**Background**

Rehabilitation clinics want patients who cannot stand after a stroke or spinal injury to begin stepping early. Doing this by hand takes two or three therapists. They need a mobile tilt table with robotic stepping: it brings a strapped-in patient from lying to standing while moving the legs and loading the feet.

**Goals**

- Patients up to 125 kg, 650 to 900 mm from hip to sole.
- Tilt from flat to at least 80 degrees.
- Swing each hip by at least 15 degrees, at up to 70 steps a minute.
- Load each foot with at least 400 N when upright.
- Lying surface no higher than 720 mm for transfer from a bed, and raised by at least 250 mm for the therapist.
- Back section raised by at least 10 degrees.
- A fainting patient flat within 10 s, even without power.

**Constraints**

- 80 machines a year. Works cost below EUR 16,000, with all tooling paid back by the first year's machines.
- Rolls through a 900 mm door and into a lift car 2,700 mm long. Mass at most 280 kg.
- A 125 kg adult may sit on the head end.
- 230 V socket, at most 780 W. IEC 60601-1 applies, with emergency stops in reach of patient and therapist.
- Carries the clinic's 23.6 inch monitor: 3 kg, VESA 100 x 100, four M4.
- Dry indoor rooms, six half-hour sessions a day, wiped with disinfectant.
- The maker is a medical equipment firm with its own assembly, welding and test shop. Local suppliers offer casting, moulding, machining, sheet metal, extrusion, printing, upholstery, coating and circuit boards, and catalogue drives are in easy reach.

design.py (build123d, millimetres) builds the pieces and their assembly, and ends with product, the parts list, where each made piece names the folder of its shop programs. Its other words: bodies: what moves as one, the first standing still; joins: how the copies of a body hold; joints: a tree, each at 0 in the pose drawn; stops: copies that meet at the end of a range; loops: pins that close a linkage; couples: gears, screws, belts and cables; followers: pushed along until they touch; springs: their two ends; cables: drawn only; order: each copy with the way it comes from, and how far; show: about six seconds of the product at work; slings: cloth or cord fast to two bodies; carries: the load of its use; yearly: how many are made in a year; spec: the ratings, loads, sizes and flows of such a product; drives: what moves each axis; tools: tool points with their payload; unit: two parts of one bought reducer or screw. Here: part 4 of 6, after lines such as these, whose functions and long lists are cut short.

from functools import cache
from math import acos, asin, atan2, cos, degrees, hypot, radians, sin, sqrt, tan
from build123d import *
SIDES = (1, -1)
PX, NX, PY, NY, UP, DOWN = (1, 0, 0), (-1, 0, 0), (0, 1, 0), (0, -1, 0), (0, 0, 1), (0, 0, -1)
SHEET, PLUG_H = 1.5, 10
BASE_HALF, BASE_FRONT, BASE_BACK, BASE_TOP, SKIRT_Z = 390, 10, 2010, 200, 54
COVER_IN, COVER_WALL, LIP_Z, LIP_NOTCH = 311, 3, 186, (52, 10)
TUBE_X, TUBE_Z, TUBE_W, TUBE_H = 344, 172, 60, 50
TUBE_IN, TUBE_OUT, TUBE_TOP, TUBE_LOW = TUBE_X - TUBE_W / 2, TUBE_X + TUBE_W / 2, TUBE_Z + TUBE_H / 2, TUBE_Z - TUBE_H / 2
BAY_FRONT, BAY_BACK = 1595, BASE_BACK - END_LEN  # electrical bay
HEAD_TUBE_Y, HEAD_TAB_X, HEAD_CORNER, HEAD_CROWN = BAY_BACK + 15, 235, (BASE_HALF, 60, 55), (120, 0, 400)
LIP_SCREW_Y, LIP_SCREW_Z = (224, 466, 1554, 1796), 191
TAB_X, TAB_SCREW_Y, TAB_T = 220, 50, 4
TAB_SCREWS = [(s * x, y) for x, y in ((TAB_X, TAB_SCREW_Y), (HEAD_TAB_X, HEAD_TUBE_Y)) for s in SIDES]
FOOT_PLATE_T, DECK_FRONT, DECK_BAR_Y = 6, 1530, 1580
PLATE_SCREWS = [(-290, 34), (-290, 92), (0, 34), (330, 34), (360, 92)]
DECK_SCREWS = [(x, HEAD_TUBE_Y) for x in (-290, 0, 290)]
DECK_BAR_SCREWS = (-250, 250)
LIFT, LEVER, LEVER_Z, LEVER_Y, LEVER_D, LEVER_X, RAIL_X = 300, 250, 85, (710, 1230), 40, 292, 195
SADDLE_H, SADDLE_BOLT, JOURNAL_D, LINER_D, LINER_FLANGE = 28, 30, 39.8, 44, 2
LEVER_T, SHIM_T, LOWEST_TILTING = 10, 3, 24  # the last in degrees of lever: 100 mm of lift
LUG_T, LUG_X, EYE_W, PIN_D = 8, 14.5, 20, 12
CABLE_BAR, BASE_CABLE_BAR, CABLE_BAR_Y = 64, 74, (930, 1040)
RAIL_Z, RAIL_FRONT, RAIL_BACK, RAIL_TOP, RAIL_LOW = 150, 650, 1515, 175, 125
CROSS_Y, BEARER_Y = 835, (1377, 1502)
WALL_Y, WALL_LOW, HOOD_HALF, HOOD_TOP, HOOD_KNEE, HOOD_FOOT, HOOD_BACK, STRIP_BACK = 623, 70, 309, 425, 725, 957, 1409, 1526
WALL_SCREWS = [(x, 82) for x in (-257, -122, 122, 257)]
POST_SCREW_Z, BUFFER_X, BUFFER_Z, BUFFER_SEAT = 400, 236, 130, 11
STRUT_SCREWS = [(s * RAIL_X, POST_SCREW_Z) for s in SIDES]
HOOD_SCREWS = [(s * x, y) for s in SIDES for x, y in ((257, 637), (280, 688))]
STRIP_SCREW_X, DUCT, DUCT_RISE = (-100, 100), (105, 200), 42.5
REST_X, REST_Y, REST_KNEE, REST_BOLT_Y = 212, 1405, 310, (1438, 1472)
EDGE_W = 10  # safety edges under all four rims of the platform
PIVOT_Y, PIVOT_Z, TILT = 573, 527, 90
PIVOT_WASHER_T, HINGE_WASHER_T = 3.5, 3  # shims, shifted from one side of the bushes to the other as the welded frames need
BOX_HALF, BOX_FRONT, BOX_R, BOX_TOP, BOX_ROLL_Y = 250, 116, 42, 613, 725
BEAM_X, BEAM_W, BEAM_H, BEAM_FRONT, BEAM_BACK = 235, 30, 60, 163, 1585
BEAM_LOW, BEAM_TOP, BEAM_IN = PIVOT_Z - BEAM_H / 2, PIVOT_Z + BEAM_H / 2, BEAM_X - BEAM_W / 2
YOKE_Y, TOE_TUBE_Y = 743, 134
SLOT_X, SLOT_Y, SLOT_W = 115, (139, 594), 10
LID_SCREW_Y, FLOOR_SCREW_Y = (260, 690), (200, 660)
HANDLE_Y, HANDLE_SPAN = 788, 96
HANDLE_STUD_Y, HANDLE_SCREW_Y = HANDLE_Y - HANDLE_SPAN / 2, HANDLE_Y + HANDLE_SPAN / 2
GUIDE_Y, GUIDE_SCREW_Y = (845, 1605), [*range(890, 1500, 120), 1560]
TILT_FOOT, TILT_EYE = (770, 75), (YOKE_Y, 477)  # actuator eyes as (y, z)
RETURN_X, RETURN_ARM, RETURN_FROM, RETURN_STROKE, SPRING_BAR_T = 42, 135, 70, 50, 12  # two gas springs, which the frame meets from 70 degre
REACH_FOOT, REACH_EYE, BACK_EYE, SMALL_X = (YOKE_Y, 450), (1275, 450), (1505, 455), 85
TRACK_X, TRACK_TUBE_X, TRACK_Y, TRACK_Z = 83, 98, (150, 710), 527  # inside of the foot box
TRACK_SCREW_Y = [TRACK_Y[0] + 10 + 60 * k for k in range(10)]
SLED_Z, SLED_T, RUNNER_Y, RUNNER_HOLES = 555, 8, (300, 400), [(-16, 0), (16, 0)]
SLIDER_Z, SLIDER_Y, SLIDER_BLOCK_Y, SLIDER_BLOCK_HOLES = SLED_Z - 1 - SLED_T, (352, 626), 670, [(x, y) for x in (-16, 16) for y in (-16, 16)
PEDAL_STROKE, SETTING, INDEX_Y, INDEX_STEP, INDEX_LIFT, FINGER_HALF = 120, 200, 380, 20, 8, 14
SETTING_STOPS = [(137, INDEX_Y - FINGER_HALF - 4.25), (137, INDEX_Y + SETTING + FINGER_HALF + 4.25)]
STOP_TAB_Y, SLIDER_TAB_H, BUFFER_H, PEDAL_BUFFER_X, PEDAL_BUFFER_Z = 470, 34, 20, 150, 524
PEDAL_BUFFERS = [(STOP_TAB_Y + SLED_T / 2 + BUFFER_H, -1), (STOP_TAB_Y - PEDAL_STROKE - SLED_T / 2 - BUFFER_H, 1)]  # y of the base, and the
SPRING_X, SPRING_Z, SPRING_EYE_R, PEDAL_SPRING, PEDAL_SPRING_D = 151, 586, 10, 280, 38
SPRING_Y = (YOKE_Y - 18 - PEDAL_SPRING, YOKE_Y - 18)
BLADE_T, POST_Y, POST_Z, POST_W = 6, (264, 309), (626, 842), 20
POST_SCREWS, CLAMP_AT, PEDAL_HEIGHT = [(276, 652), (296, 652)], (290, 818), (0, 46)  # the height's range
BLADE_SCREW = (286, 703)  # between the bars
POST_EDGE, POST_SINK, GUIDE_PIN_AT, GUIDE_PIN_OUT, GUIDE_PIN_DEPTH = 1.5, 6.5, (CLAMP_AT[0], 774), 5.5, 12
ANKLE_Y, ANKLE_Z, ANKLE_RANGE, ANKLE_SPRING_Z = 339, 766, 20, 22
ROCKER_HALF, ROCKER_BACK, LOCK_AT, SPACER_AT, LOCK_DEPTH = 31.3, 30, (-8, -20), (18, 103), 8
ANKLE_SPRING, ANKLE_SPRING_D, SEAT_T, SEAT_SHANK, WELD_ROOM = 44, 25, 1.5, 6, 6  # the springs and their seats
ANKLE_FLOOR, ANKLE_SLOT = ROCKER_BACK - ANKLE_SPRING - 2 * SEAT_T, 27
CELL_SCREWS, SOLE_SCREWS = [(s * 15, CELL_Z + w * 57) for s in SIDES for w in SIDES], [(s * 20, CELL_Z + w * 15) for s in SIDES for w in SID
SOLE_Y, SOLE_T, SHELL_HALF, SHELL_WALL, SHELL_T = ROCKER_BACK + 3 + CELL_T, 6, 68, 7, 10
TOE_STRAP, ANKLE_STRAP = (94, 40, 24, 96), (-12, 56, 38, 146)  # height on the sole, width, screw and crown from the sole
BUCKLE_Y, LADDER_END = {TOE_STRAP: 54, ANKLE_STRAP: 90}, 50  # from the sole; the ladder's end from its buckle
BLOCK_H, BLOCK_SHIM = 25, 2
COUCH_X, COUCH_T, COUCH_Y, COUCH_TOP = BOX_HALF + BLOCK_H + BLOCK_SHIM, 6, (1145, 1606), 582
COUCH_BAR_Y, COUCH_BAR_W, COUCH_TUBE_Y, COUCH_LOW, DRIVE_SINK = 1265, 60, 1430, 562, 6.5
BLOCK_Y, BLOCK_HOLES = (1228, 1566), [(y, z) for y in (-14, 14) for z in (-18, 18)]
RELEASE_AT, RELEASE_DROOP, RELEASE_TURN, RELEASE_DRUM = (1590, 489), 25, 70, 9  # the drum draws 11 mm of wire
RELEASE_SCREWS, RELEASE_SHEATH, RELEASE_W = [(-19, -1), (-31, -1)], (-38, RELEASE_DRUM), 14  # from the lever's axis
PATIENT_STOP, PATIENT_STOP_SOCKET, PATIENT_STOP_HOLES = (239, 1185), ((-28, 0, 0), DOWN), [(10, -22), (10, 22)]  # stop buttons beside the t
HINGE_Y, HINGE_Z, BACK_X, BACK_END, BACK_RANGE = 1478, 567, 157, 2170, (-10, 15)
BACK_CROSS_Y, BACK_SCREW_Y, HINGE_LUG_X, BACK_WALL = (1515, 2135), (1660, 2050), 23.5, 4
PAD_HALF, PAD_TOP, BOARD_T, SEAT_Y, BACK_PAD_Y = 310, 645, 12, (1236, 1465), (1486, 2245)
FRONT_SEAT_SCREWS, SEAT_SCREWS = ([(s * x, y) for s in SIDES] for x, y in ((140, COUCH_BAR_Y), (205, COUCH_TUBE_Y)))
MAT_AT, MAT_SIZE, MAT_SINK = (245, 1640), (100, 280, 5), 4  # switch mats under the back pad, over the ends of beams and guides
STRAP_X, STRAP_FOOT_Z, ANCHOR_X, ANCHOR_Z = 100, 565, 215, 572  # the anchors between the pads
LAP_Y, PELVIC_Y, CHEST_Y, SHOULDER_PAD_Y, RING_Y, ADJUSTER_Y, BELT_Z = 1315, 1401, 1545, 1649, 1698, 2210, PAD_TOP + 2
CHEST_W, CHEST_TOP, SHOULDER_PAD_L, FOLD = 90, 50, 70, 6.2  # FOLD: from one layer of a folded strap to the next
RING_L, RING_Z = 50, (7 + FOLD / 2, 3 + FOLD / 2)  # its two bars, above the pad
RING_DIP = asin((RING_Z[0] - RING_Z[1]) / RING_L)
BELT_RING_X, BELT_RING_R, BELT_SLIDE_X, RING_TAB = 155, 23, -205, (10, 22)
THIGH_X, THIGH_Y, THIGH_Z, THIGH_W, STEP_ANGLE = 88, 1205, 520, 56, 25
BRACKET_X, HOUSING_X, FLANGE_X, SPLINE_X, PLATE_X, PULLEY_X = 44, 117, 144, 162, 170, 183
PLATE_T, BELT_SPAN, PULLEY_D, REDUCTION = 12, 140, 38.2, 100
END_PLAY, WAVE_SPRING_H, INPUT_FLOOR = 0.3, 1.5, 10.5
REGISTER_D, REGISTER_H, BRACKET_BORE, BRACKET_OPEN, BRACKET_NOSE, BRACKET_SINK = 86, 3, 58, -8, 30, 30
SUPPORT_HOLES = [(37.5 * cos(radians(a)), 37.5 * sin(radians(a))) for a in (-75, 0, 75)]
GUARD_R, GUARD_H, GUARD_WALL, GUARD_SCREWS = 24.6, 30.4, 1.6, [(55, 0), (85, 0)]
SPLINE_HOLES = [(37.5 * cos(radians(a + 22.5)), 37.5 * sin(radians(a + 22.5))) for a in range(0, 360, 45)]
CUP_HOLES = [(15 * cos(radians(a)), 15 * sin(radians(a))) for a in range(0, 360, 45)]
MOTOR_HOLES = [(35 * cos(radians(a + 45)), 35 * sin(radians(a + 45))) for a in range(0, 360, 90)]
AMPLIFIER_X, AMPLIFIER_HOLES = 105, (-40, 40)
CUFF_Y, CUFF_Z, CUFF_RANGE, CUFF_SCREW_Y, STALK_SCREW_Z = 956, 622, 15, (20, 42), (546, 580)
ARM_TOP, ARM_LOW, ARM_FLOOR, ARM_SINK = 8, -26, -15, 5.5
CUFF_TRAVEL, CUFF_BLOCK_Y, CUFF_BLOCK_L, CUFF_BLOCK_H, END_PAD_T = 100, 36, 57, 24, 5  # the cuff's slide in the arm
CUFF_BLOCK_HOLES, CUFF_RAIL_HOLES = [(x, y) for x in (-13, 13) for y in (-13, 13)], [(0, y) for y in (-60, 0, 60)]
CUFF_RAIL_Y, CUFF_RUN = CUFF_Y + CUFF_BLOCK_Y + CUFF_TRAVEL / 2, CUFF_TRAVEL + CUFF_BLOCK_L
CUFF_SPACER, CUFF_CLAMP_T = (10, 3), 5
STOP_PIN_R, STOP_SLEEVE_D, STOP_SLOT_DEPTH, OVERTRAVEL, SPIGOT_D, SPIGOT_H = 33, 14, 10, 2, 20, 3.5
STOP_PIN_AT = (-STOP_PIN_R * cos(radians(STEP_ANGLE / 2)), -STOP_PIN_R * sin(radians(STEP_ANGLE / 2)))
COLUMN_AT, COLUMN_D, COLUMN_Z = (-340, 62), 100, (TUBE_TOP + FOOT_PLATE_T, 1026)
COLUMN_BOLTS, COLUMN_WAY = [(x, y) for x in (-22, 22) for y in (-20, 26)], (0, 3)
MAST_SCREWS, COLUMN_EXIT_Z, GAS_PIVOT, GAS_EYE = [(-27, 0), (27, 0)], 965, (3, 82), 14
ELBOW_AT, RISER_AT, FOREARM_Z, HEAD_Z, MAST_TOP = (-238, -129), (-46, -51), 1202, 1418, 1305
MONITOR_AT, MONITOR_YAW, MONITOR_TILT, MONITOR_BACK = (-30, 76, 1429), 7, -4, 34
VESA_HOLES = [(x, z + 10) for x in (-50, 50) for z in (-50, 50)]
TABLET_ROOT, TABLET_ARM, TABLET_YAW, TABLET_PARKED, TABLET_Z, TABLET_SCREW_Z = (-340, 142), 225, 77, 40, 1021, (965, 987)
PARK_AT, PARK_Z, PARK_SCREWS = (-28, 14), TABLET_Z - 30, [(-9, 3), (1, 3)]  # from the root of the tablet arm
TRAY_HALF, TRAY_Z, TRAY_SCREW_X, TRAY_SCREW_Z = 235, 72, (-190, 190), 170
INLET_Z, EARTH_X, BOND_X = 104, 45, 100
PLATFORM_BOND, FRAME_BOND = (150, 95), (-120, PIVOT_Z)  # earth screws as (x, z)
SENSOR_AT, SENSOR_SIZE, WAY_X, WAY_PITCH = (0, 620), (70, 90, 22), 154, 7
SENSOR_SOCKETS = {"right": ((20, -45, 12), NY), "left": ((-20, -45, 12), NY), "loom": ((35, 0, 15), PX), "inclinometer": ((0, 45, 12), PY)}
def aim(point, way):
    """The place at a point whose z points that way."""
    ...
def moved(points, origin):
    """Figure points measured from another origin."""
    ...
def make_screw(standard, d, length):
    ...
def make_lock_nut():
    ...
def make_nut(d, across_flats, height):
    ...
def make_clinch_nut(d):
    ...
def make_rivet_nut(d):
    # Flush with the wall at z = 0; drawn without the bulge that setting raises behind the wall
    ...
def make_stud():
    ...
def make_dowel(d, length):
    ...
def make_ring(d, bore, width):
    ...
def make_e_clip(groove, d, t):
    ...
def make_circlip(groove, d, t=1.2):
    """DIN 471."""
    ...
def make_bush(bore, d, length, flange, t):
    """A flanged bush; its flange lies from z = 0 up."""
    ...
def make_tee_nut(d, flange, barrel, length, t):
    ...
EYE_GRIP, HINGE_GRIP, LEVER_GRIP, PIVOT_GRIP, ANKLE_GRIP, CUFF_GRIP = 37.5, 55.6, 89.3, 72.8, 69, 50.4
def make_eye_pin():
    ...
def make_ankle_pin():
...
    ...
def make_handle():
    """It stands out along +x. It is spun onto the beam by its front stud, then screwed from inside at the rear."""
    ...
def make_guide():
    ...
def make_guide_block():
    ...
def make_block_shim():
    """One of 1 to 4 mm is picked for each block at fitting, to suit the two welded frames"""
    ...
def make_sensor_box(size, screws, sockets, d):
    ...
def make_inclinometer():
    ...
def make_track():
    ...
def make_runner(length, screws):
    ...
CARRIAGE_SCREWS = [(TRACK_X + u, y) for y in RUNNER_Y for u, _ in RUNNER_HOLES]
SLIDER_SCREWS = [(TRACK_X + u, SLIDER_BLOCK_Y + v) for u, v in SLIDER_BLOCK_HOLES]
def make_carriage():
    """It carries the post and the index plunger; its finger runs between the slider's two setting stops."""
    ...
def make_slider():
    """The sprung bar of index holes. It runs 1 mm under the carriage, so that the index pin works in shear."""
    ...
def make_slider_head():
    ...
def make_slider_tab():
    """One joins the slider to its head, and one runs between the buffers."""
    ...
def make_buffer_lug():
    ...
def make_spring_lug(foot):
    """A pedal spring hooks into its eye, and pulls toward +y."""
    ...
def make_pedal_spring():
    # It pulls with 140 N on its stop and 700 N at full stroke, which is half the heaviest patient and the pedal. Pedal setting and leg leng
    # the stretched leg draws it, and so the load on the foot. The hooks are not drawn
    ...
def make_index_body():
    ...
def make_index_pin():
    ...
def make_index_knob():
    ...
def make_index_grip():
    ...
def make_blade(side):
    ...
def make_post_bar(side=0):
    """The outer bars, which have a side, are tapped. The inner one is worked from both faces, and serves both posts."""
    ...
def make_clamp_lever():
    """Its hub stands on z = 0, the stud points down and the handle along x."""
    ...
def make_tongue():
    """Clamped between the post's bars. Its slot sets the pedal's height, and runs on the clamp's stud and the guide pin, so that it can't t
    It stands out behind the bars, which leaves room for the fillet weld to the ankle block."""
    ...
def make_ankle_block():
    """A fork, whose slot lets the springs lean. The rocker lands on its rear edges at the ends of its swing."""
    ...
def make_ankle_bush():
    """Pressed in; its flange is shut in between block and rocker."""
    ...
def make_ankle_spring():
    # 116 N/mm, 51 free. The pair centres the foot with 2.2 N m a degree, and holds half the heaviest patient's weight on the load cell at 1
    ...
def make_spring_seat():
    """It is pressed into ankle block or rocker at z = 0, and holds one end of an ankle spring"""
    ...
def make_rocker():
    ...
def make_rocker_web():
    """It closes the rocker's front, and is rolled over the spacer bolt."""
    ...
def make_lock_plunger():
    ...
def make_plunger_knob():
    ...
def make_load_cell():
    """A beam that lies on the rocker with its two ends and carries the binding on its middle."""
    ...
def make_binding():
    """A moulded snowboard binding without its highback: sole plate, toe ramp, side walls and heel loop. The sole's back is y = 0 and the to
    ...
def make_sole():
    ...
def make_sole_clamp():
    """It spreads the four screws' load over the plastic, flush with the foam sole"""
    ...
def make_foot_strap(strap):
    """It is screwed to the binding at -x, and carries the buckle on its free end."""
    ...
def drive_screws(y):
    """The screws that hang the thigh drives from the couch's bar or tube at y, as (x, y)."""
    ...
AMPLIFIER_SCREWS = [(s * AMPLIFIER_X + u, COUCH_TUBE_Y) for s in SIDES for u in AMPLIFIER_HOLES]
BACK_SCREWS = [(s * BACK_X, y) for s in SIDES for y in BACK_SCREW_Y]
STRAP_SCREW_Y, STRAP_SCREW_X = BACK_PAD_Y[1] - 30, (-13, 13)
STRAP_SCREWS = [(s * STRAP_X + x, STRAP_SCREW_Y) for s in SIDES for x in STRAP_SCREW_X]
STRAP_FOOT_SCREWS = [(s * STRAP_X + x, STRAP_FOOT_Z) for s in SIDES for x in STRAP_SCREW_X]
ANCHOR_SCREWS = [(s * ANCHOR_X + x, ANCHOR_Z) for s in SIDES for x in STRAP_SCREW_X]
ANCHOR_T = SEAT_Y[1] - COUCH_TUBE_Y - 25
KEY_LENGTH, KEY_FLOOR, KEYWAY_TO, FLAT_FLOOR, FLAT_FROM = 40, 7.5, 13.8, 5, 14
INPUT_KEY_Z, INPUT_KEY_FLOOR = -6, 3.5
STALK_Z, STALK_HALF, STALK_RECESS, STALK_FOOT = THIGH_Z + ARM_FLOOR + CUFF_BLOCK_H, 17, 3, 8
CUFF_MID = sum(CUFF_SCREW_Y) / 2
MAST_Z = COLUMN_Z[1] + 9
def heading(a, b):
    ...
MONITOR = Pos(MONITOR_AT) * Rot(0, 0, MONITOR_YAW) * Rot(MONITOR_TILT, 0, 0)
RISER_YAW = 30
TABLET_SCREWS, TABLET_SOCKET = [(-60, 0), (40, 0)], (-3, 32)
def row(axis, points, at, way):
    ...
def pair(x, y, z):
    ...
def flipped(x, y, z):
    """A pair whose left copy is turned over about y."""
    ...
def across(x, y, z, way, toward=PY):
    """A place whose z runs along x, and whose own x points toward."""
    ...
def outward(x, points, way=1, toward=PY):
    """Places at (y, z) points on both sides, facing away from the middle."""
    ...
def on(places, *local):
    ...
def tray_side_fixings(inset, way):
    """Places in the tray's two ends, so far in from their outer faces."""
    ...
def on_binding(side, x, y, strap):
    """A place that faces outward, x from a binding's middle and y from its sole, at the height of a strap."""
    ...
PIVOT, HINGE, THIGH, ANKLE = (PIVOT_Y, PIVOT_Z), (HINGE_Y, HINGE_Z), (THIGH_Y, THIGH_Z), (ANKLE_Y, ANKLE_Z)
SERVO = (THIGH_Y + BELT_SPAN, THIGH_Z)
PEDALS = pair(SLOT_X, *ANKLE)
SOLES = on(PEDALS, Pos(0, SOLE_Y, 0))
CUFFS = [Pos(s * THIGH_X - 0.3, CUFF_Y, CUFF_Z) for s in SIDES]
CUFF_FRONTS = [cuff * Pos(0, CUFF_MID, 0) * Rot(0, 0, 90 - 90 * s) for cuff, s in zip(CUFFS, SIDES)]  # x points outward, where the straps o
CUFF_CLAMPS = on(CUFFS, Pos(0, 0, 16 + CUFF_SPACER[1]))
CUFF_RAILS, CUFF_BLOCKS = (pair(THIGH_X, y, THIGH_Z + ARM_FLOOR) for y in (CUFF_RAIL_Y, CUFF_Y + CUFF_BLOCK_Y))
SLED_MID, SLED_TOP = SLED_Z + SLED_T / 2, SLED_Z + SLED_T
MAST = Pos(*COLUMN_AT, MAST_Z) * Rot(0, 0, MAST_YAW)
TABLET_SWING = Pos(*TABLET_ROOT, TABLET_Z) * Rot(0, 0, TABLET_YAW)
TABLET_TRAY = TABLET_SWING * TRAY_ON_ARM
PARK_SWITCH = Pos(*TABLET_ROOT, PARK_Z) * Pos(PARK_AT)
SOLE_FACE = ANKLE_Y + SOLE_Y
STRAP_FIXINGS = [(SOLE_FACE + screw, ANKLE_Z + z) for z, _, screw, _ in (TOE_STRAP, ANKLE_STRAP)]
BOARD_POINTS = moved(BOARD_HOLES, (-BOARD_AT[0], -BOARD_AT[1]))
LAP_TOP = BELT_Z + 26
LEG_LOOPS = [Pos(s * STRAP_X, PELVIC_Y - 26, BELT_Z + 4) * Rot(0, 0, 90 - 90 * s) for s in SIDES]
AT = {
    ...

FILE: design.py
    "Beam plug": pair(BEAM_X, BEAM_BACK, PIVOT_Z),
    "Pivot boss": outward(BEAM_IN, [PIVOT]),
    "Pivot pin": outward(BOX_HALF - 8, [PIVOT]),
    "Pivot circlip": outward(BOX_HALF - 8 - PIVOT_GRIP - 1.25, [PIVOT]),
    "Pivot washer": [across(s * RAIL_X + w * 21.5, *PIVOT, w) for s in SIDES for w in SIDES],
    "Pivot cap": outward(BOX_HALF, [PIVOT]),
    "Bow": [Pos(0, BOX_FRONT, BEAM_LOW)],
    "Toe tube": [Pos(0, TOE_TUBE_Y, BEAM_LOW + 15)],
    "Yoke": [Pos(0, YOKE_Y, PIVOT_Z)],
    "Tail bar": [Pos(0, BEAM_BACK - 20, BEAM_LOW - 6)],
    "Right track tube": [Pos(TRACK_TUBE_X, INDEX_Y, BEAM_LOW + 15)],
    "Left track tube": [Pos(-TRACK_TUBE_X, INDEX_Y, BEAM_LOW + 15)],
    "Tilt lug": pair(LUG_X, *TILT_EYE),
    "Leg length lug": on([Pos(-SMALL_X, *REACH_FOOT)], *pair(LUG_X, 0, 0)),
    "Foot box floor": [Pos(0, PIVOT_Y, BEAM_LOW - SHEET / 2)],
    "Striker": row("z", [(s * RETURN_X, PIVOT_Y - RETURN_ARM) for s in SIDES], BEAM_LOW - SHEET, -1),
    "Striker bar": [Pos(0, PIVOT_Y - RETURN_ARM, BEAM_LOW + 5)],
    "Foot box lid": [Pos(0, BOX_FRONT, BEAM_TOP)],
    "Lid skirt": [Pos(0, BOX_FRONT, BEAM_TOP)],
    "Lid tab": [Pos(s * BEAM_X, y, BEAM_TOP + 3) for s in SIDES for y in LID_SCREW_Y],
    "Handle": flipped(BOX_HALF, HANDLE_Y, PIVOT_Z),
    "Couch guide": flipped(BOX_HALF, GUIDE_Y[0], PIVOT_Z),
    "Couch guide block": on(flipped(BOX_HALF, 0, PIVOT_Z), *[Pos(0, y, 0) for y in BLOCK_Y]),
    "Block shim": [Pos(s * (COUCH_X - BLOCK_SHIM / 2), y, PIVOT_Z) for s in SIDES for y in BLOCK_Y],
    "Load cell amplifier": [Pos(*SENSOR_AT, BEAM_LOW)],
    "Inclinometer": [Pos(0, YOKE_Y, BEAM_TOP)],

    "Pedal rail": pair(TRACK_X, TRACK_Y[0], TRACK_Z),
    "Carriage block": [Pos(s * TRACK_X, y, TRACK_Z) for s in SIDES for y in RUNNER_Y],
    "Slider block": pair(TRACK_X, SLIDER_BLOCK_Y, TRACK_Z),
    "Pedal carriage": flipped(SLOT_X, INDEX_Y, SLED_MID),
    "Pedal slider": flipped(SLOT_X, INDEX_Y, SLIDER_Z + SLED_T / 2),
    "Slider head": flipped(SLOT_X, INDEX_Y, SLED_MID),
    "Slider tab": [Pos(s * x, y, z) for s in SIDES for x, y, z in ((124, SLIDER_Y[1] + SLED_T / 2, SLED_TOP), (PEDAL_BUFFER_X, STOP_TAB_Y, SLIDER_Z))],
    "Buffer lug": [Pos(s * PEDAL_BUFFER_X, y - way * SLED_T / 2, PEDAL_BUFFER_Z) * Rot(0, 0, 90 - 90 * s) for s in SIDES for y, way in PEDAL_BUFFERS],
    "Pedal buffer": [aim((s * PEDAL_BUFFER_X, y, PEDAL_BUFFER_Z), (0, way, 0)) for s in SIDES for y, way in PEDAL_BUFFERS],
    "Slider spring lug": pair(SPRING_X, SPRING_Y[0], SPRING_Z),
    "Yoke spring lug": on(pair(SPRING_X, SPRING_Y[1], SPRING_Z), Rot(0, 0, 180)),
    "Pedal spring": on(pair(SPRING_X, SPRING_Y[0], SPRING_Z), Rot(-90, 0, 0)),
    "Index body": pair(SLOT_X, INDEX_Y, SLED_Z),
    "Index pin": pair(SLOT_X, INDEX_Y, SLED_Z),
    "Index knob": [Pos(s * SLOT_X, INDEX_Y, BOX_TOP + 2) * Rot(0, 0, 90 + 90 * s) for s in SIDES],
    "Index grip": outward(SLOT_X - 9, [(INDEX_Y, BOX_TOP + 14)], -1),
    "Right blade": [Pos(SLOT_X, POST_Y[0], SLED_TOP)],
    "Left blade": [Pos(-SLOT_X, POST_Y[0], SLED_TOP)],
    "Inner post bar": pair(SLOT_X - (BLADE_T + POST_W) / 2, POST_Y[0], POST_Z[0]),
    "Right post bar": [Pos(SLOT_X + (BLADE_T + POST_W) / 2, POST_Y[0], POST_Z[0])],
    "Left post bar": [Pos(-SLOT_X - (BLADE_T + POST_W) / 2, POST_Y[0], POST_Z[0])],
    "Clamp lever": [across(s * (SLOT_X - BLADE_T / 2 - POST_W), *CLAMP_AT, -s, (0, -3, -1) if s > 0 else (0, -3, 1)) for s in SIDES],
    "Guide pin": outward(SLOT_X + BLADE_T / 2 - GUIDE_PIN_OUT, [GUIDE_PIN_AT]),
    "Tongue": PEDALS,
    "Ankle block": PEDALS,
    "Ankle bush": on(PEDALS, across(25, 0, 0, 1), across(-25, 0, 0, -1)),
    "Ankle spring": on(PEDALS, *row("y", [(0, s * ANKLE_SPRING_Z) for s in SIDES], ANKLE_FLOOR + SEAT_T, 1)),
    "Spring seat": [seat for y, way in ((ANKLE_FLOOR, 1), (ROCKER_BACK, -1)) for seat in on(PEDALS, *row("y", [(0, s * ANKLE_SPRING_Z) for s in SIDES], y, way))],
    "Ankle pin": outward(SLOT_X + ROCKER_HALF + 3, [ANKLE], 1, DOWN),
    "Ankle clip": outward(SLOT_X + ROCKER_HALF + 3 - ANKLE_GRIP - 1.12, [ANKLE], 1, DOWN),
    "Rocker": PEDALS,
    "Rocker web": PEDALS,
    "Spacer nut": outward(SLOT_X - ROCKER_HALF - 3, moved([SPACER_AT], (-ANKLE_Y, -ANKLE_Z)), -1),
    "Lock plunger": outward(SLOT_X + ROCKER_HALF + 3, moved([LOCK_AT], (-ANKLE_Y, -ANKLE_Z))),
    "Plunger knob": outward(SLOT_X + ROCKER_HALF + 29, moved([LOCK_AT], (-ANKLE_Y, -ANKLE_Z))),
    "Plunger nut": outward(SLOT_X + ROCKER_HALF, moved([LOCK_AT], (-ANKLE_Y, -ANKLE_Z)), -1, (0, LOCK_AT[1], -LOCK_AT[0])),
    "Cell nut": on(PEDALS, *row("y", CELL_SCREWS, ROCKER_BACK, -1)),
    "Sole clamp": on(SOLES, Pos(0, SHELL_T, 0)),
    "Load cell": on(PEDALS, Pos(0, ROCKER_BACK + 3, 0)),
    "Binding": on(SOLES, Rot(0, -90, 0)),
    "Sole": on(SOLES, Pos(0, SHELL_T + SOLE_T / 2, 0)),
    "Toe strap": flipped(SLOT_X, SOLE_FACE, ANKLE_Z + TOE_STRAP[0]),
    "Ankle strap": flipped(SLOT_X, SOLE_FACE, ANKLE_Z + ANKLE_STRAP[0]),
    "Strap nut": [across(s * (SLOT_X + w * (SHELL_HALF - SHELL_WALL - strap)), y, z, -s * w) for s in SIDES for y, z in STRAP_FIXINGS for w, strap in ((-1, 4), (1, 0))],
    "Ratchet buckle": [on_binding(s, SHELL_HALF - SHELL_WALL, BUCKLE_Y[strap], strap) for s in SIDES for strap in (TOE_STRAP, ANKLE_STRAP)],
    "Toe ladder": [on_binding(s, SHELL_HALF, TOE_STRAP[2], TOE_STRAP) for s in SIDES],
    "Ankle ladder": [on_binding(s, SHELL_HALF, ANKLE_STRAP[2], ANKLE_STRAP) for s in SIDES],

    "Couch side": pair(COUCH_X + COUCH_T / 2, COUCH_Y[0], PIVOT_Z),
    "Couch nose": pair(COUCH_X - 28, COUCH_Y[0], COUCH_TOP),
    "Patient stop button": [Pos(s * PATIENT_STOP[0], PATIENT_STOP[1], COUCH_TOP) * Rot(0, 0, 90 - 90 * s) for s in SIDES],

    "Front couch bar": [Pos(0, COUCH_BAR_Y, COUCH_LOW + 10)],
    "Rear couch tube": [Pos(0, COUCH_TUBE_Y, COUCH_LOW + 10)],
    "Hanger": on(pair(SMALL_X, *REACH_EYE), *pair(LUG_X, 0, 0)),
    "Hinge lug": on(pair(BACK_X, *HINGE), *pair(HINGE_LUG_X, 0, 0)),
    "Hinge bush": on(pair(BACK_X, *HINGE), across(15, 0, 0, 1), across(-15, 0, 0, -1)),
    "Hinge washer": on(pair(BACK_X, *HINGE), across(16.25, 0, 0, 1), across(-16.25, 0, 0, -1)),
    "Hinge pin": outward(BACK_X + HINGE_LUG_X + LUG_T / 2, [HINGE], 1, UP),
    "Hinge clip": outward(BACK_X + HINGE_LUG_X + LUG_T / 2 - HINGE_GRIP - 1.12, [HINGE], 1, UP),
    "Release housing": [Pos(COUCH_X, *RELEASE_AT)],
    "Release lever": [across(COUCH_X + COUCH_T, *RELEASE_AT, 1) * Rot(0, 0, -RELEASE_DROOP)],
    "Back tube": pair(BACK_X, *HINGE),
    "Back tube plug": pair(BACK_X, BACK_END, HINGE_Z),
    "Back cross tube": [Pos(0, BACK_CROSS_Y[0], HINGE_Z)],
    "Back head tube": [Pos(0, BACK_CROSS_Y[1], HINGE_Z)],
    "Back lever": on([Pos(SMALL_X, *BACK_EYE)], *pair(LUG_X, 0, 0)),
    **{f"Seat {layer}": [Pos(0, SEAT_Y[0], COUCH_TOP)] for layer in ("board", "foam", "cover")},
    **{f"Back {layer}": [Pos(0, BACK_PAD_Y[0], COUCH_TOP)] for layer in ("board", "foam", "cover")},
    "Seat nut": [Pos(*p, COUCH_TOP + BOARD_T - 1.5) for p in FRONT_SEAT_SCREWS + SEAT_SCREWS],
    "Back nut": [Pos(*p, COUCH_TOP + BOARD_T - 1.5) for p in BACK_SCREWS + STRAP_SCREWS],
    "Switch mat": pair(*MAT_AT, COUCH_TOP + MAT_SINK - MAT_SIZE[2] / 2),
    "Pelvic belt": [Pos(0, PELVIC_Y, BELT_Z)],
    "Lap belt": [Pos(0, LAP_Y, BELT_Z)],
    "Belt tail": [Pos(-170, LAP_Y, LAP_TOP)],
    "Belt buckle": [Pos(62, LAP_Y, LAP_TOP)],
    "Buckle tongue": [Pos(2, LAP_Y, LAP_TOP)],
    "Belt ring": [Pos(BELT_RING_X, LAP_Y, LAP_TOP + 2)],
    "Ring tab": on([Pos(BELT_RING_X - BELT_RING_R, LAP_Y, LAP_TOP), Pos(BELT_SLIDE_X, LAP_Y, LAP_TOP - 2) * Rot(180, 0, 0)], Rot(0, 0, 90)),
    "Belt slide": [across(BELT_SLIDE_X, LAP_Y, LAP_TOP + 2, -1)],
    "Chest belt": [Pos(0, CHEST_Y, PAD_TOP)],
    "Hip strap": pair(STRAP_X, PELVIC_Y, PAD_TOP),
    "Leg loop": LEG_LOOPS,
    "Harness buckle": pair(STRAP_X, CHEST_Y, PAD_TOP + CHEST_TOP) + on(LEG_LOOPS, Pos(0, 0, 4.5) * Rot(0, 0, 90)),
    "Anchor strap": pair(ANCHOR_X, LAP_Y, PAD_TOP),
    "Anchor plate": pair(ANCHOR_X, SEAT_Y[1] - ANCHOR_T / 2, ANCHOR_Z),
    "Strap clamp": pair(STRAP_X, STRAP_SCREW_Y, COUCH_TOP - 4) + on(pair(STRAP_X, BACK_CROSS_Y[0] - 19, STRAP_FOOT_Z) + pair(ANCHOR_X, SEAT_Y[1] + 4, ANCHOR_Z), Rot(90, 0, 0)),
    "Harness nut": row("y", STRAP_FOOT_SCREWS, BACK_CROSS_Y[0] - 15, -1),
    "Back strap": pair(STRAP_X, CHEST_Y, PAD_TOP),
    "Shoulder pad": pair(STRAP_X, SHOULDER_PAD_Y, PAD_TOP + 2),
    "Strap ring": on(pair(STRAP_X, RING_Y, PAD_TOP + RING_Z[0]), Rot(-degrees(RING_DIP), 0, 0)),
    "Suspension strap": pair(STRAP_X, RING_Y, PAD_TOP),
    "Shoulder strap": pair(STRAP_X, CHEST_Y, PAD_TOP),
    "Strap adjuster": pair(STRAP_X, ADJUSTER_Y, BELT_Z),

    "Right motor plate": [Pos(PLATE_X, *THIGH)],
    "Left motor plate": [Pos(-PLATE_X, *THIGH)],
    "Support bracket": outward(BRACKET_X, [THIGH]),
    "Gear housing": outward(HOUSING_X, [THIGH]),
    "Output shaft": outward(FLANGE_X, [THIGH]),
    "Key": outward(THIGH_X, [(THIGH_Y + KEY_FLOOR, THIGH_Z)]),
    "Input shaft": outward(PLATE_X, [THIGH], 1, DOWN),
    "Flexspline": outward(FLANGE_X, [THIGH]),
    "Circular spline": outward(SPLINE_X, [THIGH]),
    "Wave generator": outward(PLATE_X - 12, [THIGH], 1, DOWN),
    "Input clip": outward(PLATE_X - 13.18, [THIGH]),
    "Output circlip": outward(BRACKET_X - END_PLAY - 1, [THIGH]),
    "Wave spring": outward(PLATE_X + INPUT_FLOOR - WAVE_SPRING_H, [THIGH]),
    "Input key": outward(PLATE_X + INPUT_KEY_Z, [(THIGH_Y, THIGH_Z - INPUT_KEY_FLOOR)], 1, DOWN),
    **{f"{name} bearing {ring}": outward(x, [THIGH]) for name, x in (("Output", HOUSING_X + 2), ("Support", BRACKET_X), ("Input", PLATE_X + 1), ("Pilot", FLANGE_X - 5)) for ring in ("inner", "outer")},
    "Servo motor": outward(PLATE_X, [SERVO], 1, DOWN),
    "Servo shaft": outward(PLATE_X, [SERVO], 1, DOWN),
    "Motor pulley": outward(PULLEY_X, [SERVO], 1, DOWN),
    "Input pulley": outward(PULLEY_X, [THIGH], 1, DOWN),
    "Toothed belt": pair(PULLEY_X + 17, *THIGH),
    "Belt guard": outward(PLATE_X + PLATE_T, [THIGH]),
    "Servo amplifier": [Pos(s * AMPLIFIER_X, COUCH_TUBE_Y, COUCH_LOW) * Rot(180, 0, 90 - 90 * s) for s in SIDES],
    "Thigh arm": pair(THIGH_X, *THIGH),
    "Stop pin": outward(HOUSING_X + STOP_SLOT_DEPTH - 31, moved([STOP_PIN_AT], (-THIGH_Y, -THIGH_Z))),
    "Stop sleeve": outward(THIGH_X + THIGH_W / 2, moved([STOP_PIN_AT], (-THIGH_Y, -THIGH_Z))),
    "Cuff rail": CUFF_RAILS,
    "Cuff block": CUFF_BLOCKS,
    "End pad": on(CUFF_RAILS, *[Pos(0, s * (CUFF_RUN + END_PAD_T) / 2, 12) for s in (-1, 1)]),
    "Cuff stalk": pair(THIGH_X, CUFF_Y, STALK_Z),
    "Stalk cheek": on(pair(THIGH_X, CUFF_Y, CUFF_Z), *pair(STALK_HALF + 4, 0, 0)),
    "Cuff pin": [across(s * THIGH_X - STALK_HALF - 8, CUFF_Y, CUFF_Z, -1) for s in SIDES],
    "Cuff clip": [across(s * THIGH_X - STALK_HALF - 8 + CUFF_GRIP + 0.72, CUFF_Y, CUFF_Z, -1) for s in SIDES],
    "Friction washer": [across(s * THIGH_X + STALK_HALF - 0.5, CUFF_Y, CUFF_Z, 1) for s in SIDES],
    "Cuff knuckle": CUFFS,
    "Cuff shell": on(CUFFS, Pos(0, 0, 14)),
    "Cuff strap": on(CUFF_FRONTS, Pos(0, -CUFF_MID, 16)),
    "Cuff spacer": on(CUFFS, *[Pos(0, y, 16) for y in CUFF_SCREW_Y]),
    "Cuff clamp": CUFF_CLAMPS,
    "Cuff pad": on(CUFF_CLAMPS, Pos(0, 0, CUFF_CLAMP_T + 2.5)),
    "Cuff buckle": on(CUFF_FRONTS, Pos(87.5, 0, 59)),

    "Column": [Pos(*COLUMN_AT, COLUMN_Z[0])],
    "Column foot": [Pos(*COLUMN_AT, COLUMN_Z[0] + 6)],
    "Column cap": [Pos(*COLUMN_AT, COLUMN_Z[1])],
    "Column nut": row("y", [(COLUMN_AT[0], z) for z in TABLET_SCREW_Z], COLUMN_AT[1] + COLUMN_D / 2 - 0.15, 1),
    "Monitor mast": [MAST],
    "Mast gas spring": [MAST * Pos(GAS_PIVOT[0], 0, GAS_PIVOT[1] - GAS_EYE)],
    "Monitor forearm": [Pos(*ELBOW_AT, FOREARM_Z) * Rot(0, 0, heading(ELBOW_AT, RISER_AT))],
    "Monitor riser": [Pos(*RISER_AT, FOREARM_Z) * Rot(0, 0, RISER_YAW)],
    "Monitor head": [MONITOR],
    "Monitor": [MONITOR],
    "Tablet bracket": [Pos(*COLUMN_AT, TABLET_Z)],
    "Park tab": [Pos(*TABLET_ROOT, PARK_Z)],
    "Park switch": [PARK_SWITCH],
    "Tablet arm": [TABLET_SWING],
    "Tablet tray": [TABLET_TRAY],
    "Tablet": [TABLET_TRAY * Pos(0, 0, SHEET)],
}

# Screws: standard, thread, length and places. All are set in medium thread locker, save the earth screws and those in bought electrics.
SCREWS = {
    "Lip screw": ("ISO7380", 3, 6, outward(COVER_IN, [(y, LIP_SCREW_Z) for y in LIP_SCREW_Y], -1)),
    "Tab screw": ("ISO7380", 5, 16, row("z", TAB_SCREWS, TUBE_LOW - TAB_T, -1)),
    "Plate screw": ("ISO10642", 5, 16, row("z", PLATE_SCREWS, COLUMN_Z[0], 1)),
    "Deck screw": ("ISO10642", 3, 10, row("z", DECK_SCREWS + [(x, DECK_BAR_Y) for x in DECK_BAR_SCREWS], BASE_TOP, 1)),
    "Tray screw": ("ISO7380", 5, 12, [p for y, way in ((BAY_FRONT + SHEET, 1), (BAY_BACK - SHEET, -1)) for p in row("y", [(x, TRAY_SCREW_Z) for x in TRAY_SCREW_X], y, way)]),
    "Tray side screw": ("ISO7380", 4, 8, tray_side_fixings(0, -1)),
    "Unit screw": ("ISO7380", 4, 8, row("z", tray_unit_screws(), TRAY_Z - SHEET, -1)),
    "Board screw": ("ISO7380", 3, 6, row("z", BOARD_POINTS, TRAY_Z - SHEET + 9.6, 1)),
    "Bond screw": ("ISO7380", 4, 8, [*row("y", [(BOND_X, TUBE_Z)], HEAD_TUBE_Y + 15, 1), *row("y", [PLATFORM_BOND], CROSS_Y + 30, 1), *row("y", [FRAME_BOND], YOKE_Y + 25, 1)]),
    "Saddle screw": ("ISO4762", 8, 65, row("z", [(s * RAIL_X, y + w * SADDLE_BOLT) for s in SIDES for y in LEVER_Y for w in SIDES], LEVER_Z - SADDLE_H, -1)),
    "Bulkhead screw": ("ISO7380", 5, 12, row("y", WALL_SCREWS + STRUT_SCREWS, WALL_Y, -1)),
    "Buffer screw": ("ISO7380", 6, 25, row("y", [(s * BUFFER_X, BUFFER_Z) for s in SIDES], WALL_Y - BUFFER_SEAT, -1)),
    "Hood screw": ("ISO7380", 4, 8, row("z", HOOD_SCREWS, HOOD_TOP, 1)),
    "Strip screw": ("ISO7380", 4, 10, row("z", [(x, BEARER_Y[1]) for x in STRIP_SCREW_X], BASE_TOP + 2, 1)),
    "Rest screw": ("ISO4762", 8, 12, row("z", [(s * RAIL_X, y) for s in SIDES for y in REST_BOLT_Y], RAIL_TOP - 3, -1)),
    "Floor screw": ("ISO7380", 4, 8, row("z", [(s * TRACK_TUBE_X, y) for s in SIDES for y in FLOOR_SCREW_Y], BEAM_LOW - SHEET, -1)),
    "Sensor screw": ("ISO7380", 4, 8, row("z", moved(unit_holes(SENSOR_SIZE), (-SENSOR_AT[0], -SENSOR_AT[1])), BEAM_LOW - SHEET, -1)),
    "Inclinometer screw": ("ISO7380", 4, 8, row("z", [(s * 20, YOKE_Y) for s in SIDES], BEAM_TOP + 3, 1)),
    "Lid screw": ("ISO4762", 5, 10, row("z", [(s * BEAM_X, y) for s in SIDES for y in LID_SCREW_Y], BEAM_TOP - 3, -1)),
    "Handle screw": ("ISO4762", 5, 12, outward(BOX_HALF - 3, [(HANDLE_SCREW_Y, PIVOT_Z)], -1)),
    "Handle stud": ("ROD", 5, 20, outward(BOX_HALF - 11, [(HANDLE_STUD_Y, PIVOT_Z)], -1)),
    "Guide screw": ("ISO7380", 5, 16, outward(BOX_HALF + 5, [(y, PIVOT_Z) for y in GUIDE_SCREW_Y])),
    "Block screw": ("ISO4762", 5, 14, outward(COUCH_X + COUCH_T, [(y + u, PIVOT_Z + v) for y in BLOCK_Y for u, v in BLOCK_HOLES])),
    "Rail screw": ("ISO4762", 5, 12, row("z", [(s * TRACK_X, y) for s in SIDES for y in TRACK_SCREW_Y], TRACK_Z + 7, 1)),
    "Setting stop": ("ISO4762", 5, 8, row("z", [(s * x, y) for s in SIDES for x, y in SETTING_STOPS], SLIDER_Z + SLED_T, 1)),
    "Carriage screw": ("ISO4762", 5, 14, row("z", [(s * x, y) for s in SIDES for x, y in CARRIAGE_SCREWS], SLED_TOP, 1)),
    "Slider screw": ("ISO4762", 5, 14, row("z", [(s * x, y) for s in SIDES for x, y in SLIDER_SCREWS], SLED_TOP, 1)),
    "Post screw": ("ISO4762", 6, 35, outward(SLOT_X - BLADE_T / 2 - POST_W + POST_SINK, POST_SCREWS, -1)),
    "Blade screw": ("ISO10642", 6, 16, outward(SLOT_X - BLADE_T / 2, [BLADE_SCREW], -1)),
    "Spacer bolt": ("ISO4017", 8, 80, outward(SLOT_X + ROCKER_HALF + 3, moved([SPACER_AT], (-ANKLE_Y, -ANKLE_Z)))),
    "Cell screw": ("ISO4762", 5, 12, on(PEDALS, *row("y", CELL_SCREWS, ROCKER_BACK + 8.5, 1))),
    "Sole screw": ("ISO10642", 6, 25, on(SOLES, *row("y", SOLE_SCREWS, SHELL_T + SOLE_T, 1))),
    "Strap screw": ("ISO7380", 5, 12, outward(SLOT_X - SHELL_HALF, STRAP_FIXINGS, -1)),
    "Ladder screw": ("ISO7380", 5, 10, outward(SLOT_X + SHELL_HALF + 2, STRAP_FIXINGS)),
    "Seat screw": ("ISO7380", 6, 12, row("z", SEAT_SCREWS, COUCH_TOP - 3, -1)),
    "Front seat screw": ("ISO7380", 6, 30, row("z", FRONT_SEAT_SCREWS, COUCH_LOW, -1)),
    "Release screw": ("ISO4762", 4, 10, row("x", moved(RELEASE_SCREWS, (-RELEASE_AT[0], -RELEASE_AT[1])), COUCH_X - 5, -1)),
    "Back screw": ("ISO7380", 6, 12, row("z", BACK_SCREWS, COUCH_TOP - BACK_WALL, -1)),
    "Harness screw": ("ISO7380", 6, 16, row("z", STRAP_SCREWS, COUCH_TOP - 6, -1) + row("y", STRAP_FOOT_SCREWS, BACK_CROSS_Y[0] - 21, -1)),
    "Anchor screw": ("ISO4762", 6, 14, row("y", ANCHOR_SCREWS, SEAT_Y[1] + 6, 1)),
    "Patient stop screw": ("ISO7380", 4, 8, row("z", [(s * (PATIENT_STOP[0] + u), PATIENT_STOP[1] + v) for s in SIDES for u, v in PATIENT_STOP_HOLES], COUCH_TOP - 2, -1)),
    "Drive screw": ("ISO4762", 6, 16, row("z", drive_screws(COUCH_TUBE_Y), COUCH_LOW + 3, 1)),
    "Front drive screw": ("ISO4762", 6, 30, row("z", drive_screws(COUCH_BAR_Y), COUCH_TOP - DRIVE_SINK, 1)),
    "Support screw": ("ISO4762", 5, 60, outward(BRACKET_X + BRACKET_SINK, moved(SUPPORT_HOLES, (-THIGH_Y, -THIGH_Z)), -1)),
    "Amplifier screw": ("ISO4762", 4, 8, row("z", AMPLIFIER_SCREWS, COUCH_LOW + 3, 1)),
    "Spline screw": ("ISO4762", 4, 30, outward(PLATE_X + PLATE_T, moved(SPLINE_HOLES, (-THIGH_Y, -THIGH_Z)))),
    "Cup screw": ("ISO4762", 5, 10, outward(FLANGE_X + 4, moved(CUP_HOLES, (-THIGH_Y, -THIGH_Z)))),
    "Motor screw": ("ISO4762", 5, 20, outward(PLATE_X + PLATE_T, moved(MOTOR_HOLES, (-SERVO[0], -THIGH_Z)))),
    "Guard screw": ("ISO4762", 4, 40, outward(PLATE_X + PLATE_T + GUARD_H, moved(GUARD_SCREWS, (-THIGH_Y, -THIGH_Z)))),
    "Motor set screw": ("ISO4026", 4, 8, row("z", [(s * (PULLEY_X + 4), SERVO[0]) for s in SIDES], THIGH_Z - 14, -1)),
    "Input set screw": ("ISO4026", 4, 8, row("z", [(s * (PULLEY_X + 4), THIGH_Y) for s in SIDES], THIGH_Z - 13, -1)),
    "Arm set screw": ("ISO4026", 6, 10, row("y", [(s * THIGH_X, THIGH_Z) for s in SIDES], THIGH_Y + 23.5, 1)),
    "Cuff rail screw": ("ISO4762", 5, 12, on(CUFF_RAILS, *row("z", CUFF_RAIL_HOLES, ARM_LOW + ARM_SINK - ARM_FLOOR, -1))),
    "Stalk bolt": ("ISO4762", 4, 14, on(CUFF_BLOCKS, *row("z", CUFF_BLOCK_HOLES, CUFF_BLOCK_H + STALK_FOOT, 1))),
    "Stalk screw": ("ISO7380", 5, 16, [across(s * THIGH_X + w * (STALK_HALF + 8), CUFF_Y, z + 4, w) for s in SIDES for w in SIDES for z in STALK_SCREW_Z]),
    "Cuff screw": ("ISO10642", 5, 20, on(CUFF_CLAMPS, *[Pos(0, y, CUFF_CLAMP_T) for y in CUFF_SCREW_Y])),
    "Column bolt": ("ISO4762", 8, 30, row("z", moved(COLUMN_BOLTS, (-COLUMN_AT[0], -COLUMN_AT[1])), TUBE_TOP - 11, -1)),
    "Mast screw": ("ISO7380", 6, 16, row("z", moved(MAST_SCREWS, (-COLUMN_AT[0], -COLUMN_AT[1])), MAST_Z + 5, 1)),
    "VESA screw": ("ISO7380", 4, 10, on([MONITOR], *row("y", VESA_HOLES, -MONITOR_BACK - 3, -1))),
    "Bracket screw": ("ISO7380", 5, 20, row("y", [(COLUMN_AT[0], z) for z in TABLET_SCREW_Z], COLUMN_AT[1] + 58, 1)),
    "Park screw": ("ISO7380", 3, 6, on([PARK_SWITCH], *row("x", PARK_SCREWS, -10, -1))),
    "Tablet screw": ("ISO7380", 4, 12, on([TABLET_TRAY], *row("z", TABLET_SCREWS, -6, -1))),
}
AT.update({name: places for name, (*_, places) in SCREWS.items()})


def copies(name, piece):
    return [place * piece for place in AT[name]]


def screws(name):
    return copies(name, make_screw(*SCREWS[name][:3]))


if __name__ == "__main__":
    assembly = Compound(children=[
        *copies("Foot end tube", make_foot_end_tube()),  # Foot end tube
        *copies("Head end tube", make_head_end_tube()),  # Head end tube
        *copies("Right side tube", make_side_tube(1)),  # Right side tube
        *copies("Left side tube", make_side_tube(-1)),  # Left side tube
        *copies("Middle tube", make_middle_tube()),  # Middle tube
        *copies("Deck bar", make_deck_bar()),  # Deck bar
        *copies("Castor socket", make_castor_socket()),  # Castor socket
        *copies("Pin sleeve", make_pin_sleeve()),  # Pin sleeve
        *copies("Castor stem", make_castor_stem()),  # Castor stem
        *copies("Castor body", make_castor_body()),  # Castor body
        *copies("Castor wheels", make_castor_wheels()),  # Castor wheels
        *copies("Castor tyre", make_castor_tyre()),  # Castor tyre
        *copies("Side cover", make_side_cover()),  # Side cover
        *copies("Foot end cover", make_foot_end_cover()),  # Foot end cover
        *copies("Head end cover", make_head_end_cover()),  # Head end cover
        *copies("Cover tab", make_cover_tab(FOOT_TAB_REACH)),  # Cover tab
        *copies("Head cover tab", make_cover_tab(HEAD_TAB_REACH)),  # Head cover tab
        *copies("Backing plate", make_backing_plate()),  # Backing plate
        *copies("Tab nut", make_rivet_nut(5)),  # Tab nut
        *copies("Plate nut", make_rivet_nut(5)),  # Plate nut
        *copies("Tray nut", make_rivet_nut(5)),  # Tray nut
        *copies("Bond nut", make_rivet_nut(4)),  # Bond nut
        *copies("Foot plate", make_foot_plate()),  # Foot plate
        *copies("Head deck", make_head_deck()),  # Head deck
        *copies("Electrical tray", make_tray()),  # Electrical tray
        *copies("Tray side", make_tray_side()),  # Tray side
        *copies("Tray side nut", make_clinch_nut(4)),  # Tray side nut
        *copies("Cable entry", make_cable_entry()),  # Cable entry
        *copies("Servo supply", make_unit("Servo supply")),  # Servo supply
        *copies("Actuator control box", make_unit("Actuator control box")),  # Actuator control box
        *copies("Battery", make_unit("Battery")),  # Battery
        *copies("Logic supply", make_unit("Logic supply")),  # Logic supply
        *copies("Computer", make_unit("Computer")),  # Computer
        *copies("Safety relay", make_unit("Safety relay")),  # Safety relay
        *copies("Actuator contactor", make_unit("Actuator contactor")),  # Actuator contactor
        *copies("Board standoff", make_ring(4.2, 3, 8)),  # Board standoff
        *copies("Controller board", make_controller_board()),  # Controller board
        *copies("Grommet", make_grommet(20, 12, SHEET)),  # Grommet
        *copies("Column grommet", make_grommet(25, 22, 3 + FOOT_PLATE_T)),  # Column grommet
        *copies("Track grommet", make_grommet(16, 11, 5)),  # Track grommet
        *copies("Yoke grommet", make_grommet(35, 31, 4)),  # Yoke grommet
        *copies("Exit grommet", make_grommet(30, 26, 5.7)),  # Exit grommet
        *copies("Earth stud", make_stud()),  # Earth stud
        *copies("Earth nut", make_nut(4, 7, 3.2)),  # Earth nut
        *copies("Mains inlet", make_inlet()),  # Mains inlet
        *copies("Column stop button", make_stop_button(4)),  # Column stop button
        *copies("Housing stop button", make_stop_button(SHEET)),  # Housing stop button
        *copies("Handset plug", make_handset_plug()),  # Handset plug
        *copies("Handset", make_handset()),  # Handset
        *copies("Lever tube", make_lever_tube()),  # Lever tube
        *copies("Lever arm", make_lever_arm()),  # Lever arm
        *copies("Lever bush", make_bush(20.05, 23.05, 11.5, 30, 1.5)),  # Lever bush
        *copies("Collar", make_collar()),  # Collar
        *copies("Crank", make_crank()),  # Crank
        *copies("Lift crank", make_lift_crank()),  # Lift crank
        *copies("Tie rod", make_tie_rod()),  # Tie rod
        *copies("Tie rod bush", make_ring(14.05, 12.05, EYE_W)),  # Tie rod bush
        *copies("Base cable bar", make_cable_bar(BASE_CABLE_BAR)),  # Base cable bar
        *copies("Lever cable bar", make_cable_bar(CABLE_BAR)),  # Lever cable bar
        *copies("Rail cable bar", make_cable_bar(CABLE_BAR)),  # Rail cable bar
        *copies("Saddle", make_saddle()),  # Saddle
        *copies("Saddle liner", make_saddle_liner()),  # Saddle liner
        *copies("Saddle pad", make_saddle_pad()),  # Saddle pad
        *copies("Lever pin", make_lever_pin()),  # Lever pin
        *copies("Lever shim", make_ring(28, 20.1, SHIM_T)),  # Lever shim
        *copies("Lever circlip", make_circlip(19, 23.4)),  # Lever circlip
        *copies("Eye pin", make_eye_pin()),  # Eye pin
        *copies("Eye clip", make_e_clip(9, 18.5, 1.1)),  # Eye clip
        *copies("Lift actuator", make_actuator("Lift")),  # Lift actuator
        *copies("Tilt actuator", make_actuator("Tilt")),  # Tilt actuator
        *copies("Leg length actuator", make_actuator("Leg length")),  # Leg length actuator
        *copies("Back actuator", make_actuator("Back")),  # Back actuator
        *copies("Lift actuator rod", make_actuator_rod("Lift")),  # Lift actuator rod
        *copies("Tilt actuator rod", make_actuator_rod("Tilt")),  # Tilt actuator rod
        *copies("Leg length actuator rod", make_actuator_rod("Leg length")),  # Leg length actuator rod
        *copies("Back actuator rod", make_actuator_rod("Back")),  # Back actuator rod
        *copies("Platform rail", make_platform_rail()),  # Platform rail
        *copies("Front tube", make_front_tube()),  # Front tube
        *copies("Cross tube", make_cross_tube()),  # Cross tube
        *copies("Bearer", make_bearer()),  # Bearer
        *copies("Strut", make_strut()),  # Strut
        *copies("Leg", make_leg()),  # Leg
        *copies("Leg boss", make_leg_boss()),  # Leg boss
        *copies("Pivot bush", make_bush(25.05, 28.05, 16.5, 35, 1.5)),  # Pivot bush
        *copies("Cable duct", make_duct()),  # Cable duct
        *copies("Tilt foot lug", make_tilt_foot_lug()),  # Tilt foot lug
        *copies("Lift lug", make_lift_lug()),  # Lift lug
        *copies("Bulkhead", make_bulkhead()),  # Bulkhead
        *copies("Buffer", make_screwed_buffer()),  # Buffer
        *copies("Bulkhead nut", make_rivet_nut(5)),  # Bulkhead nut
        *copies("Buffer nut", make_rivet_nut(6)),  # Buffer nut
        *copies("Spring bar", make_spring_bar()),  # Spring bar
        *copies("Return spring", make_return_spring()),  # Return spring
        *copies("Return spring rod", make_return_spring_rod()),  # Return spring rod
        *copies("Return spring nut", make_nut(24, 32, 10)),  # Return spring nut
        *copies("Hood nut", make_clinch_nut(4)),  # Hood nut
        *copies("Strip nut", make_rivet_nut(4)),  # Strip nut
        *copies("Hood", make_hood()),  # Hood
        *copies("Right cheek", make_cheek(1)),  # Right cheek
        *copies("Left cheek", make_cheek(-1)),  # Left cheek
        *copies("Deck strip", make_deck_strip()),  # Deck strip
        *copies("Right safety edge", make_safety_edge(1)),  # Right safety edge
        *copies("Left safety edge", make_safety_edge(-1)),  # Left safety edge
        *copies("Front safety edge", make_cross_edge(HOOD_HALF)),  # Front safety edge
        *copies("Rear safety edge", make_cross_edge(HOOD_HALF - EDGE_W - 0.5)),  # Rear safety edge
        *copies("Curved rest", make_rest()),  # Curved rest
        *copies("Rest foot", make_rest_foot()),  # Rest foot
        *copies("Rest pad", make_rest_pad()),  # Rest pad
        *copies("Right beam", make_beam(1)),  # Right beam
        *copies("Left beam", make_beam(-1)),  # Left beam
        *copies("Beam nut", make_rivet_nut(5)),  # Beam nut

        *copies("Beam plug", make_tube_plug(BEAM_W, BEAM_H, 3)),  # Beam plug
        *copies("Pivot boss", make_pivot_boss()),  # Pivot boss
        *copies("Pivot pin", make_pivot_pin()),  # Pivot pin
        *copies("Pivot circlip", make_circlip(23.9, 31)),  # Pivot circlip
        *copies("Pivot washer", make_ring(35, 25.1, PIVOT_WASHER_T)),  # Pivot washer
        *copies("Pivot cap", make_pivot_cap()),  # Pivot cap
        *copies("Bow", make_bow()),  # Bow
        *copies("Toe tube", make_toe_tube()),  # Toe tube
        *copies("Yoke", make_yoke()),  # Yoke
        *copies("Tail bar", make_tail_bar()),  # Tail bar
        *copies("Right track tube", make_track_tube(1)),  # Right track tube
        *copies("Left track tube", make_track_tube(-1)),  # Left track tube
        *copies("Tilt lug", make_tilt_lug()),  # Tilt lug
        *copies("Leg length lug", make_reach_lug()),  # Leg length lug
        *copies("Foot box floor", make_floor()),  # Foot box floor
        *copies("Striker", make_striker()),  # Striker
        *copies("Striker bar", make_striker_bar()),  # Striker bar
        *copies("Foot box lid", make_lid()),  # Foot box lid
        *copies("Lid skirt", make_lid_skirt()),  # Lid skirt
        *copies("Lid tab", make_lid_tab()),  # Lid tab
        *copies("Handle", make_handle()),  # Handle
        *copies("Couch guide", make_guide()),  # Couch guide
        *copies("Couch guide block", make_guide_block()),  # Couch guide block
        *copies("Block shim", make_block_shim()),  # Block shim
        *copies("Load cell amplifier", make_sensor_box(SENSOR_SIZE, unit_holes(SENSOR_SIZE), SENSOR_SOCKETS, 10)),  # Load cell amplifier
        *copies("Inclinometer", make_inclinometer()),  # Inclinometer
        *copies("Pedal rail", make_track()),  # Pedal rail
        *copies("Carriage block", make_runner(50, RUNNER_HOLES)),  # Carriage block
        *copies("Slider block", make_runner(69, SLIDER_BLOCK_HOLES)),  # Slider block
        *copies("Pedal carriage", make_carriage()),  # Pedal carriage
        *copies("Pedal slider", make_slider()),  # Pedal slider
        *copies("Slider head", make_slider_head()),  # Slider head
        *copies("Slider tab", make_slider_tab()),  # Slider tab
        *copies("Buffer lug", make_buffer_lug()),  # Buffer lug
        *copies("Pedal buffer", make_buffer()),  # Pedal buffer
        *copies("Slider spring lug", make_spring_lug(SLIDER_Z + SLED_T)),  # Slider spring lug
        *copies("Yoke spring lug", make_spring_lug(BEAM_TOP)),  # Yoke spring lug
        *copies("Pedal spring", make_pedal_spring()),  # Pedal spring
        *copies("Index body", make_index_body()),  # Index body
        *copies("Index pin", make_index_pin()),  # Index pin
        *copies("Index knob", make_index_knob()),  # Index knob
        *copies("Index grip", make_index_grip()),  # Index grip
        *copies("Right blade", make_blade(1)),  # Right blade
        *copies("Left blade", make_blade(-1)),  # Left blade
        *copies("Inner post bar", make_post_bar()),  # Inner post bar
        *copies("Right post bar", make_post_bar(1)),  # Right post bar
        *copies("Left post bar", make_post_bar(-1)),  # Left post bar
        *copies("Clamp lever", make_clamp_lever()),  # Clamp lever
        *copies("Guide pin", make_dowel(8, 16)),  # Guide pin
        *copies("Tongue", make_tongue()),  # Tongue
        *copies("Ankle block", make_ankle_block()),  # Ankle block
        *copies("Ankle bush", make_ankle_bush()),  # Ankle bush
        *copies("Ankle spring", make_ankle_spring()),  # Ankle spring
        *copies("Spring seat", make_spring_seat()),  # Spring seat
        *copies("Ankle pin", make_ankle_pin()),  # Ankle pin
        *copies("Ankle clip", make_e_clip(9, 18.5, 1.1)),  # Ankle clip
        *copies("Rocker", make_rocker()),  # Rocker
        *copies("Rocker web", make_rocker_web()),  # Rocker web
        *copies("Spacer nut", make_lock_nut()),  # Spacer nut
        *copies("Lock plunger", make_lock_plunger()),  # Lock plunger
        *copies("Plunger knob", make_plunger_knob()),  # Plunger knob
        *copies("Plunger nut", make_nut(16, 19, 5)),  # Plunger nut
        *copies("Cell nut", make_clinch_nut(5)),  # Cell nut
        *copies("Sole clamp", make_sole_clamp()),  # Sole clamp
        *copies("Load cell", make_load_cell()),  # Load cell
        *copies("Binding", make_binding()),  # Binding
        *copies("Sole", make_sole()),  # Sole
        *copies("Toe strap", make_foot_strap(TOE_STRAP)),  # Toe strap
        *copies("Ankle strap", make_foot_strap(ANKLE_STRAP)),  # Ankle strap
        *copies("Strap nut", make_tee_nut(5, 16, 7, 4, 1.5)),  # Strap nut
